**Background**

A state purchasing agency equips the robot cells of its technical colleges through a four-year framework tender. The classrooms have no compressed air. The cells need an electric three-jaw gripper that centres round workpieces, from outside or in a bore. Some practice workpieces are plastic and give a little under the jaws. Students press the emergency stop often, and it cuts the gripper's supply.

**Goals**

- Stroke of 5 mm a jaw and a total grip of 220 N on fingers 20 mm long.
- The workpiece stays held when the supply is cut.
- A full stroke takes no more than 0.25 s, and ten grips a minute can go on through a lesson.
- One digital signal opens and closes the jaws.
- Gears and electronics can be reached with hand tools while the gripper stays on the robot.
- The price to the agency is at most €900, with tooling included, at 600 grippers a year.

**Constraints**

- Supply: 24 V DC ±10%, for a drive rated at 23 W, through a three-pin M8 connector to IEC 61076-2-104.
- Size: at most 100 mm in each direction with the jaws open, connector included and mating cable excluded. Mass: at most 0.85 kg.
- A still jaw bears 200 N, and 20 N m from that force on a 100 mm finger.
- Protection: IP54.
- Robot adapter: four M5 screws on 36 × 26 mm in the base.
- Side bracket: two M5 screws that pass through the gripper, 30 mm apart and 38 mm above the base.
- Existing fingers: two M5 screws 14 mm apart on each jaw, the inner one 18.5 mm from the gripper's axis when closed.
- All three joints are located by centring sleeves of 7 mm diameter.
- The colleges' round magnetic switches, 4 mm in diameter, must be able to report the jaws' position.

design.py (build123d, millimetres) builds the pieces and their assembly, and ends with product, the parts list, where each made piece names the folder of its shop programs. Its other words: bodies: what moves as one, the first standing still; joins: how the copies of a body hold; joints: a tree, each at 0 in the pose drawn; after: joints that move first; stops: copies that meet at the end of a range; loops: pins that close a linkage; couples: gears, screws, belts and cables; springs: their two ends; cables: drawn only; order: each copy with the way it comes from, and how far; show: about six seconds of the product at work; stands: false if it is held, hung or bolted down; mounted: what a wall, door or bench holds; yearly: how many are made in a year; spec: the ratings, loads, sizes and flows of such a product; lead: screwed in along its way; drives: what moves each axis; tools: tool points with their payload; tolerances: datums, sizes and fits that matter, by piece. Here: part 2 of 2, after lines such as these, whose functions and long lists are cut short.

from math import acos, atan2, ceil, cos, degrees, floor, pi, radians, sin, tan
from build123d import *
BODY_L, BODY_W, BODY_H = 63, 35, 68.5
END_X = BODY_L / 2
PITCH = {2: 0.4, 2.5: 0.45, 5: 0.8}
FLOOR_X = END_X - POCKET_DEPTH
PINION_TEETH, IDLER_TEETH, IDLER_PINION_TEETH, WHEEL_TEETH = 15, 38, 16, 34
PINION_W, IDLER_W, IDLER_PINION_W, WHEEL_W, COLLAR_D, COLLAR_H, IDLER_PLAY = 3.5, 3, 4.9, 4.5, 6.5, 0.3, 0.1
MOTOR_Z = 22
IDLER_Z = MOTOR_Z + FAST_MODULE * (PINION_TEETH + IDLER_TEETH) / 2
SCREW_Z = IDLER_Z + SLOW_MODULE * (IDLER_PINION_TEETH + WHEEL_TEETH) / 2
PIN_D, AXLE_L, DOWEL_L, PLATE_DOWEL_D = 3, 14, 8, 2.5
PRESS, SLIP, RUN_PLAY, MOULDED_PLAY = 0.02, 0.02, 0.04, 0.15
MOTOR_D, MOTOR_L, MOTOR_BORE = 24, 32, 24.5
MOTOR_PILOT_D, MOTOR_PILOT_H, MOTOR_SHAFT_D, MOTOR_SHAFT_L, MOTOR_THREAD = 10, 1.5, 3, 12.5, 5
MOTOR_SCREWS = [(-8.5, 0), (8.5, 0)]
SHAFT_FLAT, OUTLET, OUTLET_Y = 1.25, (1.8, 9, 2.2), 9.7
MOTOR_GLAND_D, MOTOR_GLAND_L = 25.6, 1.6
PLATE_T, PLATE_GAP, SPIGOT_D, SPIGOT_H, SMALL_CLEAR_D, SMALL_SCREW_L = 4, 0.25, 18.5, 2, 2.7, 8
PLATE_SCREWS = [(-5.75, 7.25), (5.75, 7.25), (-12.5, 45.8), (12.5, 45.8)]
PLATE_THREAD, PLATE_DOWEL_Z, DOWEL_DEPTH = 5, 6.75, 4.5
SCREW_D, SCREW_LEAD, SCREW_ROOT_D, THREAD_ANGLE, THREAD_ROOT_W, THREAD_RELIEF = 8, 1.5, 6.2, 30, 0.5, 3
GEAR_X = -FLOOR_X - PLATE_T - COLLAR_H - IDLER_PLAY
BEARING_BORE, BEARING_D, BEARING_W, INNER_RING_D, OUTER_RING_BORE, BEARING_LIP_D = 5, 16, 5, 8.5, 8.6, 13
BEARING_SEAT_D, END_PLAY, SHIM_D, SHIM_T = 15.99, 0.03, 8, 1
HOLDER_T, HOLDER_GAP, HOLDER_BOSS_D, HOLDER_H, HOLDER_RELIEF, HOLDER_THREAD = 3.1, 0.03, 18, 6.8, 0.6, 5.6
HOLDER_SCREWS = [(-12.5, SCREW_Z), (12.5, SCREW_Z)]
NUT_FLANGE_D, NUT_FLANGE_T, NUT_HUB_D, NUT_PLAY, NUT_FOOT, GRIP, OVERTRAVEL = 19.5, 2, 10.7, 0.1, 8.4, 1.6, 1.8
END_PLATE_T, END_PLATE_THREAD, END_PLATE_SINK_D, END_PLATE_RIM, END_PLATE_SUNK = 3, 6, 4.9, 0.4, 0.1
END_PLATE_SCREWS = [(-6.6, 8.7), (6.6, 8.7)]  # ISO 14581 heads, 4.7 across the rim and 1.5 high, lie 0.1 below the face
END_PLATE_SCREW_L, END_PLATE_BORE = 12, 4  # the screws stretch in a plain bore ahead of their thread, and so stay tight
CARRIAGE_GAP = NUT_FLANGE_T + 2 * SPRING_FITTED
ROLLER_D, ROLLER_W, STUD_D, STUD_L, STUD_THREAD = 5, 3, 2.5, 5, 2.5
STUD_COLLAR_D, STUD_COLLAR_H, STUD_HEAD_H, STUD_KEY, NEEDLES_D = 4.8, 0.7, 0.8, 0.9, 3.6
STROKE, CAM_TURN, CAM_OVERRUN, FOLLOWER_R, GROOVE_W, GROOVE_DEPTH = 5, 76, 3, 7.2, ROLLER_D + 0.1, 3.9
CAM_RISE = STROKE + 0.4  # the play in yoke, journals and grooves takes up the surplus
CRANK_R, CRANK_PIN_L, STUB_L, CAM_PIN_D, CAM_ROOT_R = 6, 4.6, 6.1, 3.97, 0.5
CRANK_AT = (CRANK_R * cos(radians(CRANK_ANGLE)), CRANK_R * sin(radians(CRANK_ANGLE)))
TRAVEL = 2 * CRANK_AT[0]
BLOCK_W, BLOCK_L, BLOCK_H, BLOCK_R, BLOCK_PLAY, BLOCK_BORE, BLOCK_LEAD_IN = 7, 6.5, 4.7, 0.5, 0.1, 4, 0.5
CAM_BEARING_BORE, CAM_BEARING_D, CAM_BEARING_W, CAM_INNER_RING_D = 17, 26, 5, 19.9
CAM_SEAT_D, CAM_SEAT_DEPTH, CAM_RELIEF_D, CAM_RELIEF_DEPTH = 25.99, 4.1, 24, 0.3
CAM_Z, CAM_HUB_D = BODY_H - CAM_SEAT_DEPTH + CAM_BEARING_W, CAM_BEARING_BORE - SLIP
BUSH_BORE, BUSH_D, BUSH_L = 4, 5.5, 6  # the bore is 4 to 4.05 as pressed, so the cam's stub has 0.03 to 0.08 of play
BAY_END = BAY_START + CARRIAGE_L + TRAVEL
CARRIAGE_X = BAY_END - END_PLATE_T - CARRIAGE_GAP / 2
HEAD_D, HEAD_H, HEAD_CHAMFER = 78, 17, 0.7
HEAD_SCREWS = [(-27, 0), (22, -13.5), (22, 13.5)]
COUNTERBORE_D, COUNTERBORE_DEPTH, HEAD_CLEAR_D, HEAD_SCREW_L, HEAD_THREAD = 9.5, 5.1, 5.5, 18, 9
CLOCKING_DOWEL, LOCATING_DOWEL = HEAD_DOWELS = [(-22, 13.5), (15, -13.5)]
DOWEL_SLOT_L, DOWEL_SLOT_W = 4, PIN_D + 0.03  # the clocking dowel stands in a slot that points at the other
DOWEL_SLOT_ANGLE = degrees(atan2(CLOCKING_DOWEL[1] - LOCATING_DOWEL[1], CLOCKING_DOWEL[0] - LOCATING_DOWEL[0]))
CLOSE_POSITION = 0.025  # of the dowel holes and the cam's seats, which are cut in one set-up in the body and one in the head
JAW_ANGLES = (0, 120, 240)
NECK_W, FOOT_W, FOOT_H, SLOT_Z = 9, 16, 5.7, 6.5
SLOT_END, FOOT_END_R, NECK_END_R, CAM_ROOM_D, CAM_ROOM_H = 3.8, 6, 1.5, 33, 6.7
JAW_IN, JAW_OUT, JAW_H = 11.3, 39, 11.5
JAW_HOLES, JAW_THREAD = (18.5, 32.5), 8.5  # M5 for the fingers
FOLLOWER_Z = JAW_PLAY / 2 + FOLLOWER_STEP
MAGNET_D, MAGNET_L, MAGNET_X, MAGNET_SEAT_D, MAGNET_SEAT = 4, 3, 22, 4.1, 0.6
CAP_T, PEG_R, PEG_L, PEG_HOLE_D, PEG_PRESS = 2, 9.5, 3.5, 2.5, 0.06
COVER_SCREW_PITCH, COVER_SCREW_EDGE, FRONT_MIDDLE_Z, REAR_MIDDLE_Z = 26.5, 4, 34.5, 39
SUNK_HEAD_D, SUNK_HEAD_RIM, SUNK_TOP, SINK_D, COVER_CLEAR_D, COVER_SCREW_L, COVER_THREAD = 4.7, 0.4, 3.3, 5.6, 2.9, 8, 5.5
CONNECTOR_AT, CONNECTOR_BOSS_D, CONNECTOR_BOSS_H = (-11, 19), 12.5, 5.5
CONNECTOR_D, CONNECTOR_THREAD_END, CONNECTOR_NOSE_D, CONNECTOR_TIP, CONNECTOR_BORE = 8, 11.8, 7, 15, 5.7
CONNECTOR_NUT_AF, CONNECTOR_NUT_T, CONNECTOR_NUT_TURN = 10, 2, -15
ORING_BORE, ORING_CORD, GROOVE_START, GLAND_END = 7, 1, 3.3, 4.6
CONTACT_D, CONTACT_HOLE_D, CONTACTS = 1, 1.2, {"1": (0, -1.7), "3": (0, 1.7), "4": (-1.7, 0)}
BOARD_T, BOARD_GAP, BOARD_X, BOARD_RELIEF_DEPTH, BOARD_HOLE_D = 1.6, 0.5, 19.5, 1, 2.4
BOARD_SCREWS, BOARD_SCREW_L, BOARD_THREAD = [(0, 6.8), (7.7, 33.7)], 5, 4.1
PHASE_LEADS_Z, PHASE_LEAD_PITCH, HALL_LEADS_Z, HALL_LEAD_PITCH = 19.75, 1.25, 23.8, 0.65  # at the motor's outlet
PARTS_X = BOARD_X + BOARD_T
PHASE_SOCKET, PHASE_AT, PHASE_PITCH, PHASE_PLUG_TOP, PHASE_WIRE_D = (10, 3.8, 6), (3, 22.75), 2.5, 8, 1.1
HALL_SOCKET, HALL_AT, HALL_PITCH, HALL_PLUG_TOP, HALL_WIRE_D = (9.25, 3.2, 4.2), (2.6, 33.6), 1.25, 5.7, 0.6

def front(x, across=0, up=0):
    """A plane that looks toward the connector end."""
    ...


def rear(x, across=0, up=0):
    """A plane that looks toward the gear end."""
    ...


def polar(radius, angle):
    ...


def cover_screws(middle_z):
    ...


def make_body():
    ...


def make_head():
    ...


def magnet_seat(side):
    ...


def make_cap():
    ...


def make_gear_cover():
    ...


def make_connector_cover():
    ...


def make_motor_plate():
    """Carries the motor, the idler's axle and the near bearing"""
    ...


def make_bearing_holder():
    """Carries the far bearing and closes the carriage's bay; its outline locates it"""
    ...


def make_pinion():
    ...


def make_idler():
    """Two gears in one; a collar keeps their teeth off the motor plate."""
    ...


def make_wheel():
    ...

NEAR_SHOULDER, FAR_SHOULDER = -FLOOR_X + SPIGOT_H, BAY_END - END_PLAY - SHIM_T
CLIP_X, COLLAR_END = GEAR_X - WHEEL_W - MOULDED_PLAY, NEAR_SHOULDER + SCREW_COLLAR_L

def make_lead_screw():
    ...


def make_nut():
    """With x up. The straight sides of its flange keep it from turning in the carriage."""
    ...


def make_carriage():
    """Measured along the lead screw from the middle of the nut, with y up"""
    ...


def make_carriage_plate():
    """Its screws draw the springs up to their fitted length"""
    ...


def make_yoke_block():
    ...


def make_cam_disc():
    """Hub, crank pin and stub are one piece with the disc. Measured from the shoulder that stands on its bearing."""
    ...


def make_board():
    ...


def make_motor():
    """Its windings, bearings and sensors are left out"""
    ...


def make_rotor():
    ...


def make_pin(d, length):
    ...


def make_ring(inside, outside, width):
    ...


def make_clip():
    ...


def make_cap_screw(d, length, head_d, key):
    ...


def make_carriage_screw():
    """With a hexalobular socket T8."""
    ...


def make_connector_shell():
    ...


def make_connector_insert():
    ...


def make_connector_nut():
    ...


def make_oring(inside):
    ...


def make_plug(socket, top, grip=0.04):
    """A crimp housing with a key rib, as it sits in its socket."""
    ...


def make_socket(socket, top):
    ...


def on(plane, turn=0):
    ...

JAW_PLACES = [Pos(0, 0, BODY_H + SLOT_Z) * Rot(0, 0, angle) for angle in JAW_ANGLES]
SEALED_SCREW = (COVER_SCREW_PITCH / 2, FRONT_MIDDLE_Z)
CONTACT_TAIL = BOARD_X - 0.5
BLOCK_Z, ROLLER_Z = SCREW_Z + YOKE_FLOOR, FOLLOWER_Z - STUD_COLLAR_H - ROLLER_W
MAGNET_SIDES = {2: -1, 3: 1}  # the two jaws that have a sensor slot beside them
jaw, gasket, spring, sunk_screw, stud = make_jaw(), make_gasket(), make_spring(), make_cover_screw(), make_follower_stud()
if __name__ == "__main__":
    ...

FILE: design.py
    head_screw, small_screw = make_cap_screw(5, HEAD_SCREW_L, 8.5, 4), make_cap_screw(2.5, SMALL_SCREW_L, 4.5, 2)
    board_screw, roller = make_cap_screw(2, BOARD_SCREW_L, 3.8, 1.5), make_ring(NEEDLES_D + RUN_PLAY, ROLLER_D, ROLLER_W - RUN_PLAY)
    dowel, magnet, carriage_screw = make_pin(PIN_D, DOWEL_L), make_pin(MAGNET_D, MAGNET_L), make_carriage_screw()
    inner_ring, outer_ring = make_ring(BEARING_BORE, INNER_RING_D, BEARING_W), make_ring(OUTER_RING_BORE, BEARING_D, BEARING_W)
    contact = make_pin(CONTACT_D, END_X + CONNECTOR_TIP - 1 - CONTACT_TAIL)
    bearings = [on(rear(NEAR_SHOULDER, 0, SCREW_Z)), on(front(BAY_END, 0, SCREW_Z))]
    assembly = Compound(children=[
        Location() * make_body(),  # Body-1
        Pos(0, 0, BODY_H) * make_head(),  # Head-1
        *[place * jaw for place in JAW_PLACES],  # Jaw
        *[place * Pos(FOLLOWER_R, 0, FOLLOWER_Z) * stud for place in JAW_PLACES],  # Follower pin
        *[place * Pos(FOLLOWER_R, 0, ROLLER_Z + RUN_PLAY / 2) * roller for place in JAW_PLACES],  # Follower roller
        *[JAW_PLACES[n - 1] * magnet_seat(side) * magnet for n, side in MAGNET_SIDES.items()],  # Magnet
        Pos(0, 0, BODY_H + HEAD_H - CAP_T) * make_cap(),  # Cap-1
        *[Pos(x, y, BODY_H + HEAD_H - COUNTERBORE_DEPTH) * head_screw for x, y in HEAD_SCREWS],  # Head screw
        *[Pos(x, y, BODY_H - DOWEL_L / 2) * dowel for x, y in HEAD_DOWELS],  # Head dowel
        Pos(0, 0, CAM_Z) * make_cam_disc(),  # Cam disc-1
        Pos(0, 0, BODY_H + CAM_ROOM_H) * make_ring(BUSH_BORE + SLIP, BUSH_D + PRESS, BUSH_L),  # Cam bush-1
        Pos(0, 0, CAM_Z - CAM_BEARING_W) * make_ring(CAM_BEARING_BORE, CAM_INNER_RING_D, CAM_BEARING_W),  # Cam bearing inner ring-1
        Pos(0, 0, CAM_Z - CAM_BEARING_W) * make_ring(CAM_INNER_RING_D + 0.1, CAM_BEARING_D, CAM_BEARING_W),  # Cam bearing outer ring-1
        Pos(*CRANK_AT, BLOCK_Z) * make_yoke_block(),  # Yoke block-1
        on(front(CARRIAGE_X, 0, SCREW_Z)) * make_carriage(),  # Carriage-1
        on(front(BAY_END - END_PLATE_T, 0, SCREW_Z)) * make_carriage_plate(),  # Carriage plate-1
        *[on(front(BAY_END - END_PLATE_SUNK, across, SCREW_Z + up)) * carriage_screw for across, up in END_PLATE_SCREWS],  # Carriage screw
        on(front(CARRIAGE_X, 0, SCREW_Z), 90) * make_nut(),  # Lead nut-1
        on(front(CARRIAGE_X + NUT_FLANGE_T / 2, 0, SCREW_Z)) * spring,  # Grip spring-1
        on(rear(CARRIAGE_X - NUT_FLANGE_T / 2, 0, SCREW_Z)) * spring,  # Grip spring-2
        on(front(0, 0, SCREW_Z), 90) * make_lead_screw(),  # Lead screw-1
        on(front(FAR_SHOULDER, 0, SCREW_Z)) * make_ring(BEARING_BORE + RUN_PLAY, SHIM_D, SHIM_T),  # Shim-1
        *[place * inner_ring for place in bearings],  # Bearing inner ring
        *[place * outer_ring for place in bearings],  # Bearing outer ring
        on(front(BAY_END)) * make_bearing_holder(),  # Bearing holder-1
        *[on(front(BAY_END + HOLDER_T, *at)) * small_screw for at in HOLDER_SCREWS],  # Holder screw
        on(rear(GEAR_X, 0, SCREW_Z), 90) * make_wheel(),  # Gear wheel-1
        on(rear(CLIP_X, 0, SCREW_Z), 90) * make_clip(),  # Wheel clip-1
        on(rear(GEAR_X, 0, IDLER_Z), 90) * make_idler(),  # Idler gear-1
        on(rear(-FLOOR_X - 0.1, 0, IDLER_Z)) * make_pin(PIN_D, AXLE_L),  # Idler axle-1
        on(rear(-FLOOR_X - MOTOR_SHAFT_L + PINION_W, 0, MOTOR_Z), 270) * make_pinion(),  # Pinion-1
        on(rear(-FLOOR_X, 0, MOTOR_Z)) * make_motor(),  # Motor-1
        on(rear(-FLOOR_X, 0, MOTOR_Z), 270) * make_rotor(),  # Motor rotor-1
        on(rear(-FLOOR_X + MOTOR_GLAND_L - ORING_CORD / 2, 0, MOTOR_Z)) * make_oring(MOTOR_D),  # Motor seal-1
        on(rear(-FLOOR_X)) * make_motor_plate(),  # Motor plate-1
        on(rear(-FLOOR_X + DOWEL_L / 2, 0, PLATE_DOWEL_Z)) * make_pin(PLATE_DOWEL_D, DOWEL_L),  # Plate dowel-1
        *[on(rear(-FLOOR_X - PLATE_T, x, MOTOR_Z + y)) * small_screw for x, y in MOTOR_SCREWS],  # Motor screw
        *[on(rear(-FLOOR_X - PLATE_T, *at)) * small_screw for at in PLATE_SCREWS],  # Plate screw
        on(rear(-END_X)) * gasket,  # Gasket-1
        on(front(END_X)) * gasket,  # Gasket-2
        on(rear(-END_X)) * make_gear_cover(),  # Gear cover-1
        on(front(END_X)) * make_connector_cover(),  # Connector cover-1
        *[on(rear(-END_X - SUNK_TOP, *at), 30) * sunk_screw for at in cover_screws(REAR_MIDDLE_Z)],  # Cover screw
        *[on(front(END_X + SUNK_TOP, *at), 30) * sunk_screw for at in cover_screws(FRONT_MIDDLE_Z) if at != SEALED_SCREW],  # Cover screw
        on(front(END_X + SUNK_TOP, *SEALED_SCREW)) * sunk_screw,  # Sealed screw-1
        on(front(END_X, *CONNECTOR_AT)) * make_connector_shell(),  # Connector shell-1
        on(front(END_X, *CONNECTOR_AT)) * make_connector_insert(),  # Connector insert-1
        *[on(front(CONTACT_TAIL, *CONNECTOR_AT)) * Pos(*at) * contact for at in CONTACTS.values()],  # Connector pin
        on(front(END_X + CONNECTOR_BOSS_H, *CONNECTOR_AT), CONNECTOR_NUT_TURN) * make_connector_nut(),  # Connector nut-1
        on(front(END_X + (GROOVE_START + GLAND_END) / 2, *CONNECTOR_AT)) * make_oring(ORING_BORE),  # Connector seal-1
        on(front(BOARD_X)) * make_board(),  # Driver board-1
        *[on(front(PARTS_X, *at)) * board_screw for at in BOARD_SCREWS],  # Board screw
        on(front(PARTS_X, *PHASE_AT), 90) * make_socket(PHASE_SOCKET, PHASE_PLUG_TOP),  # Phase socket-1
        on(front(PARTS_X, *PHASE_AT), 90) * make_plug(PHASE_SOCKET, PHASE_PLUG_TOP),  # Phase plug-1
        on(front(PARTS_X, *HALL_AT), 90) * make_socket(HALL_SOCKET, HALL_PLUG_TOP),  # Hall socket-1
        on(front(PARTS_X, *HALL_AT), 90) * make_plug(HALL_SOCKET, HALL_PLUG_TOP),  # Hall plug-1
    ])


def copies(name, *numbers):
    return [f"{name}-{n}" for n in numbers]


def put(names, way=None, travel=30):
    names = [names] if isinstance(names, str) else names
    return {"put": names, "from": list(way), "travel": travel} if way else {"put": names}


def run(nut, squeeze, seconds):
    return {"move": {"nut": nut, "squeeze": squeeze}, "seconds": seconds}


def made(folder, material, finish, **more):
    return {"folder": folder, "material": material, "finish": finish, **more}


def steel(name, grams, **more):
    return {"bought": name, "finish": "steel", "material": "steel", "grams": grams, **more}


def thread(male, d, pitch, start, end, at=(0, 0)):
    return {"male": male, "d": d, "pitch": pitch, "from": [*at, start], "to": [*at, end]}


def joint_face(z, seat, dowels, flanks=()):
    """The datums and close positions on either side of the joint between body and head."""
    return {"general": "ISO 2768-mK", "datums": [[CAM_ROOM_D / 2 + 2, 0, z], list(seat), list(dowels[0])],
            "features": [*[{"at": list(at), "size": "H7", "position": CLOSE_POSITION} for at in (seat, *dowels)],
                         *[{"at": list(at), "place": CLOSE_POSITION / 2} for at in flanks]]}


def motor_lead(d, colour, start_z, end, plug_top, rise, lift=0, bow=0):
    """From the motor's outlet through the board's notch, and in an arch down into its plug."""
    plug_x, (end_y, end_z) = PARTS_X + plug_top, end
    way = [([MOTOR_L - FLOOR_X + OUTLET[2] - 0.5, OUTLET_Y, start_z], FRONT),
           ([plug_x + lift, OUTLET_Y, start_z], FRONT),
           ([plug_x + lift + rise, (OUTLET_Y + end_y) / 2 + bow, (start_z + end_z) / 2 + bow], (0, end_y - OUTLET_Y, end_z - start_z)),
           ([plug_x - 0.5, end_y, end_z], REAR)]
    return {"d": d, "finish": f"{colour} plastic", "through": [["frame", *point] for point in way]}


def phase_wire(k, colour):
    """k is -1, 0 or 1."""
    end = (PHASE_AT[0], PHASE_AT[1] + PHASE_PITCH * k)
    return motor_lead(PHASE_WIRE_D, colour, PHASE_LEADS_Z + PHASE_LEAD_PITCH * k, end, PHASE_PLUG_TOP, rise=(OUTLET_Y - PHASE_AT[0]) / 2)


def hall_wire(k, colour):
    """k runs from -2.5 to 2.5; each wire arches under the one before."""
    end = (HALL_AT[0], HALL_AT[1] + HALL_PITCH * k)
    return motor_lead(HALL_WIRE_D, colour, HALL_LEADS_Z + HALL_LEAD_PITCH * k, end, HALL_PLUG_TOP, rise=3.5 + 0.3 * k, lift=0.5 - 0.7 * k, bow=1)


ABOVE, BELOW, FRONT, REAR, RIGHT = (0, 0, 1), (0, 0, -1), (1, 0, 0), (-1, 0, 0), (0, 1, 0)
JAWS = {n + 1: (*polar(1, angle), 0) for n, angle in enumerate(JAW_ANGLES)}
MAGNETS = {1: [], 2: ["Magnet-1"], 3: ["Magnet-2"]}
MOTOR = "brushless DC motor 24 x 32 with Hall sensors and winding thermistor, 24 V 23 W, 24 mNm/A, 9500 rpm, 3.8 A stall"
CONNECTOR = "M8 male panel connector, 3 pins for board mounting, 60 V 4 A"
THRUST_BEARING = "angular-contact ball bearing 725 A, 5 x 16 x 5, 30 degrees, 665 N of thrust"
CAM_BEARING = "sealed ball bearing 6803-2RS, stainless, 17 x 26 x 5"
FOLLOWER = "needle cam follower CFS 2.5 V, roller 5 x 3, stud M2.5"
SUNK_SCREW = "countersunk cross-recess screw ISO 7046 M2.5x8"
ANODISED, COVER_GREY = "#454243 anodised aluminium", "#4c4a48 plastic"

product = {
    "name": "Electric three-jaw gripper",
    "yearly": 600,
    "pieces": {
        "Body": made("body", "aluminium 6061-T6", ANODISED),
        "Head": made("head", "aluminium 7075-T6", ANODISED),
        "Jaw": made("jaw", "alloy steel 42CrMo4", "nickel"),
        "Cap": made("cap", "acetal (POM)", "#d9574f plastic"),
        "Gear cover": made("gear_cover", "PA6-GF30", COVER_GREY),
        "Connector cover": made("connector_cover", "PA6-GF30", COVER_GREY),
        "Gasket": made("gasket", "foam", "black rubber"),  # closed-cell nitrile sponge
        "Cam disc": made("cam_disc", "alloy steel 42CrMo4", "steel"),
        "Yoke block": made("yoke_block", "phosphor bronze", "bronze"),
        "Carriage": made("carriage", "alloy steel 42CrMo4", "steel"),
        "Carriage plate": made("carriage_plate", "alloy steel 42CrMo4", "steel"),
        "Lead nut": made("lead_nut", "phosphor bronze", "bronze"),
        "Lead screw": made("lead_screw", "alloy steel 42CrMo4", "steel"),
        "Grip spring": made("grip_spring", "spring steel", "steel"),  # shot-peened chrome-silicon valve wire
        "Motor plate": made("motor_plate", "aluminium 6061-T6", "aluminium"),
        "Bearing holder": made("bearing_holder", "aluminium 6061-T6", "aluminium"),
        "Pinion": made("pinion", "steel C45", "steel"),
        "Idler gear": made("idler_gear", "PA6-GF30", "black plastic"),
        "Gear wheel": made("gear_wheel", "steel C45", "steel"),
        "Driver board": made("driver_board", "FR4", "green plastic"),
        "Motor": steel(MOTOR, 56, threads=[thread(False, 2.5, PITCH[2.5], 0, -MOTOR_THREAD, at) for at in MOTOR_SCREWS]),
        "Motor rotor": steel(MOTOR, 14),
        "Bearing inner ring": steel(THRUST_BEARING, 1.4),
        "Bearing outer ring": steel(THRUST_BEARING, 3.4),
        "Shim": steel("shim ring 5 x 8 x 1, graded in steps of 0.02", 0.25),
        "Cam bearing inner ring": steel(CAM_BEARING, 2.8),
        "Cam bearing outer ring": steel(CAM_BEARING, 4.7),
        "Cam bush": {"bought": "PTFE-lined steel bush ISO 3547 4 x 5.5 x 6", "finish": "bronze", "material": "steel", "grams": 0.5},
        "Follower pin": steel(FOLLOWER, 0.6, threads=[thread(True, STUD_D, PITCH[STUD_D], STUD_L - STUD_THREAD, STUD_L)]),
        "Follower roller": steel(FOLLOWER, 0.2),
        "Idler axle": steel("hardened dowel pin ISO 8734 3 x 14", 0.8),
        "Head dowel": {"bought": "ISO2338 3x8"},
        "Plate dowel": {"bought": "ISO2338 2.5x8"},
        "Magnet": {"bought": "MAGNET 4x3"},
        "Wheel clip": {"bought": "DIN6799 3.2"},
        "Head screw": {"bought": "ISO4762 M5x18", "finish": "zinc steel"},
        "Motor screw": {"bought": "ISO4762 M2.5x8"},
        "Plate screw": {"bought": "ISO4762 M2.5x8"},
        "Holder screw": {"bought": "ISO4762 M2.5x8"},
        "Board screw": {"bought": "ISO4762 M2x5"},
        **{name: steel(f"{SUNK_SCREW}, class 4.8", 0.35, finish=finish, threads=[thread(True, 2.5, PITCH[2.5], -1.5, -COVER_SCREW_L)])
           for name, finish in (("Cover screw", "zinc steel"), ("Sealed screw", "#a83a36 paint"))},
        "Carriage screw": steel("countersunk hexalobular screw ISO 14581 M2.5x12, class 10.9", 0.45,
                                threads=[thread(True, 2.5, PITCH[2.5], -1.5, -END_PLATE_SCREW_L)]),
        "Connector shell": {"bought": CONNECTOR, "finish": "nickel", "material": "brass", "grams": 3,
                            "threads": [thread(True, CONNECTOR_D, 1, GLAND_END, CONNECTOR_THREAD_END)]},
        "Connector insert": {"bought": CONNECTOR, "finish": "black plastic", "material": "PA6", "grams": 0.5},
        "Connector pin": {"bought": CONNECTOR, "finish": "gold", "material": "brass", "grams": 0.15},
        "Connector nut": {"bought": "panel nut M8x1, 10 across flats", "finish": "nickel", "material": "brass", "grams": 0.6,
                          "threads": [thread(False, CONNECTOR_D, 1, 0, CONNECTOR_NUT_T)]},
        "Motor seal": {"bought": "ORING 24x1"},
        "Connector seal": {"bought": "ORING 7x1"},
        "Phase socket": {"bought": "JST EH header B3B-EH-A", "finish": "white plastic", "material": "PA6", "grams": 0.3},
        "Phase plug": {"bought": "JST EH plug EHR-3 with contacts", "finish": "white plastic", "material": "PA6", "grams": 0.3},
        "Hall socket": {"bought": "Molex PicoBlade header 53047-0610", "finish": "white plastic", "material": "PA6", "grams": 0.1},
        "Hall plug": {"bought": "Molex PicoBlade plug 51021-0600 with contacts", "finish": "white plastic", "material": "PA6", "grams": 0.1},
    },
    "bodies": {
        "frame": ["Body-1"],
        **{f"jaw {n}": [f"Jaw-{n}", f"Follower pin-{n}", *MAGNETS[n]] for n in JAWS},
        **{f"roller {n}": [f"Follower roller-{n}"] for n in JAWS},
        "cam": ["Cam disc-1", "Cam bearing inner ring-1"],
        "block": ["Yoke block-1"],
        "carriage": ["Carriage-1", "Carriage plate-1", *copies("Carriage screw", 1, 2), *copies("Grip spring", 1, 2)],
        "nut": ["Lead nut-1"],
        "screw": ["Lead screw-1", "Gear wheel-1", "Wheel clip-1", "Shim-1", *copies("Bearing inner ring", 1, 2)],
        "idler": ["Idler gear-1"],
        "rotor": ["Motor rotor-1", "Pinion-1"],
    },
    "joins": [
        *[[name, f"Jaw-{n}", "glue"] for n in JAWS for name in MAGNETS[n]],
        *[[name, "Body-1", "press"] for name in ("Head dowel-1", "Head dowel-2", "Plate dowel-1", "Cam bearing outer ring-1")],
        *[[name, "Motor plate-1", "press"] for name in ("Idler axle-1", "Bearing outer ring-1")],
        ["Bearing outer ring-2", "Bearing holder-1", "press"],
        *[[name, "Lead screw-1", "press"] for name in copies("Bearing inner ring", 1, 2)],  # a push fit, h5, against a shoulder
        ["Cam bearing inner ring-1", "Cam disc-1", "glue"],  # the retaining compound also seals the hub
        *[[name, "Head-1", "press"] for name in ("Cam bush-1", "Cap-1")],
        ["Pinion-1", "Motor rotor-1", "glue"],
        *[[name, "Driver board-1", "solder"] for name in ("Phase socket-1", "Hall socket-1", *copies("Connector pin", 1, 2, 3))],
        # The plugs hold by their friction locks and contacts
        ["Phase plug-1", "Phase socket-1", "press"],
        ["Hall plug-1", "Hall socket-1", "press"],
    ],
    "joints": [
        *[{"name": f"jaw {n}", "type": "slide", "on": "frame", "moves": f"jaw {n}", "axis": way, "range": [0, CAM_RISE],
           "at": [*polar(sum(JAW_HOLES) / 2, JAW_ANGLES[n - 1]), BODY_H + SLOT_Z + FOOT_H / 2]} for n, way in JAWS.items()],
        *[{"name": f"roller {n}", "type": "hinge", "on": f"jaw {n}", "moves": f"roller {n}", "axis": ABOVE,
           "at": [*polar(FOLLOWER_R, JAW_ANGLES[n - 1]), BODY_H + SLOT_Z + ROLLER_Z + ROLLER_W / 2]} for n in JAWS],
        {"name": "cam", "type": "hinge", "on": "frame", "moves": "cam", "at": [0, 0, CAM_Z], "axis": ABOVE, "range": [0, CAM_TURN]},
        # The nut's range is the carriage's. At each stop the nut runs on by the squeeze, from -1.8 to 9.2 in all
        {"name": "nut", "type": "slide", "on": "frame", "moves": "nut", "at": [CARRIAGE_X, 0, SCREW_Z], "axis": REAR, "range": [0, TRAVEL], "after": {"squeeze": 0}},
        {"name": "squeeze", "type": "slide", "on": "nut", "moves": "carriage", "at": [CARRIAGE_X, 0, SCREW_Z], "axis": REAR,
         "range": [-OVERTRAVEL, OVERTRAVEL], "after": {"nut": TRAVEL / 2}},
        {"name": "yoke", "type": "slide", "on": "carriage", "moves": "block", "at": [*CRANK_AT, BLOCK_Z + BLOCK_H / 2],
         "axis": [0, 1, 0], "range": [0, CRANK_R - CRANK_AT[1]]},
        {"name": "screw", "type": "hinge", "on": "frame", "moves": "screw", "at": [0, 0, SCREW_Z], "axis": FRONT},
        {"name": "idler", "type": "hinge", "on": "frame", "moves": "idler", "at": [GEAR_X - IDLER_PINION_W, 0, IDLER_Z], "axis": FRONT},
        {"name": "rotor", "type": "hinge", "on": "frame", "moves": "rotor", "at": [0, 0, MOTOR_Z], "axis": FRONT},
    ],
    "loops": [{"between": ["block", "cam"], "at": [*CRANK_AT, BLOCK_Z + BLOCK_H / 2], "axis": ABOVE}],
    "couples": [
        # The jaws' ratio is the mean one; the eased grooves depart from it by 0.09 at most
        *[{"follows": f"jaw {n}", "drive": "cam", "ratio": CAM_RISE / CAM_TURN, "between": [f"Follower roller-{n}", "Cam disc-1"]} for n in JAWS],
        {"follows": "screw", "drive": "nut", "ratio": 360 / SCREW_LEAD, "between": ["Lead screw-1", "Lead nut-1"]},
        {"follows": "idler", "drive": "screw", "ratio": -WHEEL_TEETH / IDLER_PINION_TEETH, "between": ["Idler gear-1", "Gear wheel-1"]},
        {"follows": "rotor", "drive": "idler", "ratio": -IDLER_TEETH / PINION_TEETH, "between": ["Pinion-1", "Idler gear-1"]},
    ],
    "stops": [
        {"joint": "nut", "at": 0, "between": ["Carriage plate-1", "Bearing holder-1"]},
        {"joint": "nut", "at": TRAVEL, "between": ["Carriage-1", "Body-1"]},
        {"joint": "squeeze", "at": OVERTRAVEL, "between": ["Lead nut-1", "Carriage plate-1"]},
        {"joint": "squeeze", "at": -OVERTRAVEL, "between": ["Lead nut-1", "Carriage-1"]},
    ],
    "springs": [{"copy": f"Grip spring-{n}", "from": ["nut", [CARRIAGE_X + side * NUT_FLANGE_T / 2, 0, SCREW_Z]],
                 "to": ["carriage", [CARRIAGE_X + side * CARRIAGE_GAP / 2, 0, SCREW_Z]]} for n, side in ((1, 1), (2, -1))],
    # The springs set the force: 430 N at the nut after 1.6 mm, which the controller counts by the Hall sensors.
    # At 24 mNm/A, through 5.4 : 1 at 90 %, that takes 2.3 A with a friction of 0.1 in the thread and 3.3 A with 0.17; the driver's limit of 3.4 A is 640 N.
    # On 20 mm fingers, with their cocking in the T-slots, the grip is 320 to 360 N with a friction of 0.1 and 220 to 270 N with 0.17, or down to 193 N with a warm motor on a low supply.
    # Running free at 8700 rpm, the nut makes 40 mm/s and a jaw 30. The rated force is given only while the spring is loaded
    "drives": [{"joint": "nut", "by": ["Motor-1", "Motor rotor-1"], "rated": 430, "peak": 640, "speed": 40}],
    "stands": False,
    "mounted": ["Body-1"],  # bolted to the robot's adapter
    "tools": [{"on": "Jaw-1", "at": [0, 0, BODY_H + HEAD_H + 20], "payload_kg": 1.1}],
    # Rails. 24 V +-10%, 0.8 A rms, 3.4 A peak: M8 pins 1 and 3, soldered into the board; fuse F1, diode D1 and bead L1 lead it
    # to the bridge U1, and U4 clamps it under 35 V. 5 V, 20 mA: resistor R8 and regulator U3, for the controller U2 and the sensors.
    # Motor: bridge U1 (40 V, 8 A, with current sensing), socket J2, three AWG 24 phase wires.
    # Hall sensors and winding thermistor: socket J3, six AWG 30 wires (5 V, ground, three signals, thermistor), to inputs of U2.
    # Open or close: M8 pin 4, PNP, through a divider (3.0 V at 24 V) to an analogue input of U2.
    # There is no brake, encoder or stop button: a stop cuts the 24 V outside, and the lead screw keeps the grip.
    "cables": [*[phase_wire(k, colour) for k, colour in enumerate(("brown", "orange", "yellow"), -1)],
               *[hall_wire(k - 2.5, colour) for k, colour in enumerate(("red", "black", "green", "blue", "white", "grey"))]],
    # Screws into metal are set with a medium thread locker, which also seals the head screw over the gear wheel.
    # Lead screw, its bearings, gears, cam and guides are greased.
    "order": [
        put("Body-1"),
        put("Plate dowel-1", REAR),
        put(copies("Head dowel", 1, 2), ABOVE),
        {"group": "motor", "steps": [put(["Motor-1", "Motor rotor-1"]), put("Pinion-1", REAR)]},
        {"group": "drive", "steps": [
            put("Motor plate-1"),
            put(["Bearing outer ring-1", "Bearing inner ring-1"], FRONT),
            put("Idler axle-1", FRONT),
            put("@motor", FRONT),
            put(copies("Motor screw", 1, 2), REAR)]},
        put("Motor seal-1", REAR),
        put("@drive", REAR, 60),
        put(copies("Plate screw", 1, 2, 3, 4), REAR),
        # The plate's screws catch by four turns before the springs bear, and then draw them up; they take 1 N m, with the plate held flush
        {"group": "carriage", "steps": [
            put("Carriage-1"),
            *[put(name, FRONT, 40) for name in ("Grip spring-2", "Lead nut-1", "Grip spring-1", "Carriage plate-1")],
            put(copies("Carriage screw", 1, 2), FRONT),
            {**put("Lead screw-1", REAR, 45), "lead": SCREW_LEAD, "at": [0, 0, SCREW_Z]},
            put("Shim-1", FRONT)]},
        put("@carriage", FRONT, 70),
        {"group": "holder", "steps": [put("Bearing holder-1"), put(["Bearing outer ring-2", "Bearing inner ring-2"], REAR)]},
        put("@holder", FRONT),
        put(copies("Holder screw", 1, 2), FRONT),
        put("Gear wheel-1", REAR),
        put("Wheel clip-1", BELOW, 8),
        put("Idler gear-1", REAR),
        put("Gasket-1", REAR),
        put("Gear cover-1", REAR),
        put(copies("Cover screw", *range(1, 7)), REAR),
        {"group": "board", "steps": [
            put("Driver board-1"),
            put(["Phase socket-1", "Hall socket-1"], FRONT),
            put(["Connector shell-1", "Connector insert-1", *copies("Connector pin", 1, 2, 3)], FRONT),
            put("Connector seal-1", FRONT)]},
        put("@board", FRONT),
        put(copies("Board screw", 1, 2), FRONT),
        put(["Phase plug-1", "Hall plug-1"], FRONT),
        put("Gasket-2", FRONT),  # hooked over the connector's flange
        put("Connector cover-1", FRONT),
        put([*copies("Cover screw", *range(7, 12)), "Sealed screw-1"], FRONT),
        put("Connector nut-1", FRONT),
        put("Yoke block-1", ABOVE),
        put(["Cam bearing outer ring-1", "Cam bearing inner ring-1"], ABOVE),
        put("Cam disc-1", ABOVE),
        *[{"group": f"jaw {n}", "steps": [
            put(f"Jaw-{n}"),
            *[put(name, (*polar(1, JAW_ANGLES[n - 1] + 90 * MAGNET_SIDES[n]), 0)) for name in MAGNETS[n]]]} for n in JAWS],

        {"group": "head", "steps": [
            put("Head-1"),
            put("Cam bush-1", BELOW),
            *[put(f"@jaw {n}", way, 45) for n, way in JAWS.items()],
            *[put([f"Follower pin-{n}", f"Follower roller-{n}"], BELOW) for n in JAWS]]},
        # With the carriage on its stop and the jaws pushed home, the stub finds its bush, then the dowels and the rollers their lead-ins
        put("@head", ABOVE),
        put(copies("Head screw", 1, 2, 3), ABOVE),
        put("Cap-1", ABOVE),
    ],
    "show": [
        run(TRAVEL, 0, 1),  # opens
        run(GRIP, 0, 0.8), run(0, GRIP, 0.5), run(GRIP, 0, 0.5),  # closes on a shaft, loads the spring, lets go
        run(TRAVEL - GRIP, 0, 0.6), run(TRAVEL, -GRIP, 0.5), run(TRAVEL - GRIP, 0, 0.5),  # the same outward, in a bore
        run(TRAVEL, 0, 0.5), run(0, 0, 1),  # the whole stroke
    ],
    # Each piece is measured from its joint face, the cam's seat and the locating dowel's hole
    "tolerances": {
        "Body": joint_face(BODY_H, (CAM_SEAT_D / 2, 0, BODY_H - CAM_SEAT_DEPTH / 2),
                           [(*at, BODY_H - DOWEL_DEPTH / 2) for at in (LOCATING_DOWEL, CLOCKING_DOWEL)]),
        "Head": joint_face(0, (BUSH_D / 2, 0, CAM_ROOM_H + BUSH_L / 2), [(*LOCATING_DOWEL, DOWEL_DEPTH / 2)],
                           [Vector(*CLOCKING_DOWEL, DOWEL_DEPTH / 2) + polar(DOWEL_SLOT_W / 2, DOWEL_SLOT_ANGLE + turn) for turn in (-90, 90)]),
    },
    "spec": {
        # Gaskets, O-rings and the cam's sealed bearing shut screw, gears, motor and board in; the jaws' greased guides have no wipers
        "size": [85.5, 78, 86.5], "grams": 693, "volts": 24, "watts": 23, "ip": 54,
        "mates": [["Jaw-1", "M5"], ["Body-1", "M5"], ["Connector shell-1", "M8x1"]],
        "work": [{"drive": "nut", "by": "motor", "out": "jaw 1", "travel": STROKE, "newtons": 220, "rated": 430}],
        # A still jaw bears 200 N, and 20 N m, which is that force on a 100 mm finger
        "loads": [{"on": "Jaw-1", "newtons": 200, "way": way, "at": [sum(JAW_HOLES) / 2, 0, BODY_H + SLOT_Z + JAW_H + finger]}
                  for way, finger in ((ABOVE, 0), (FRONT, 100), (RIGHT, 100))],
    },
}
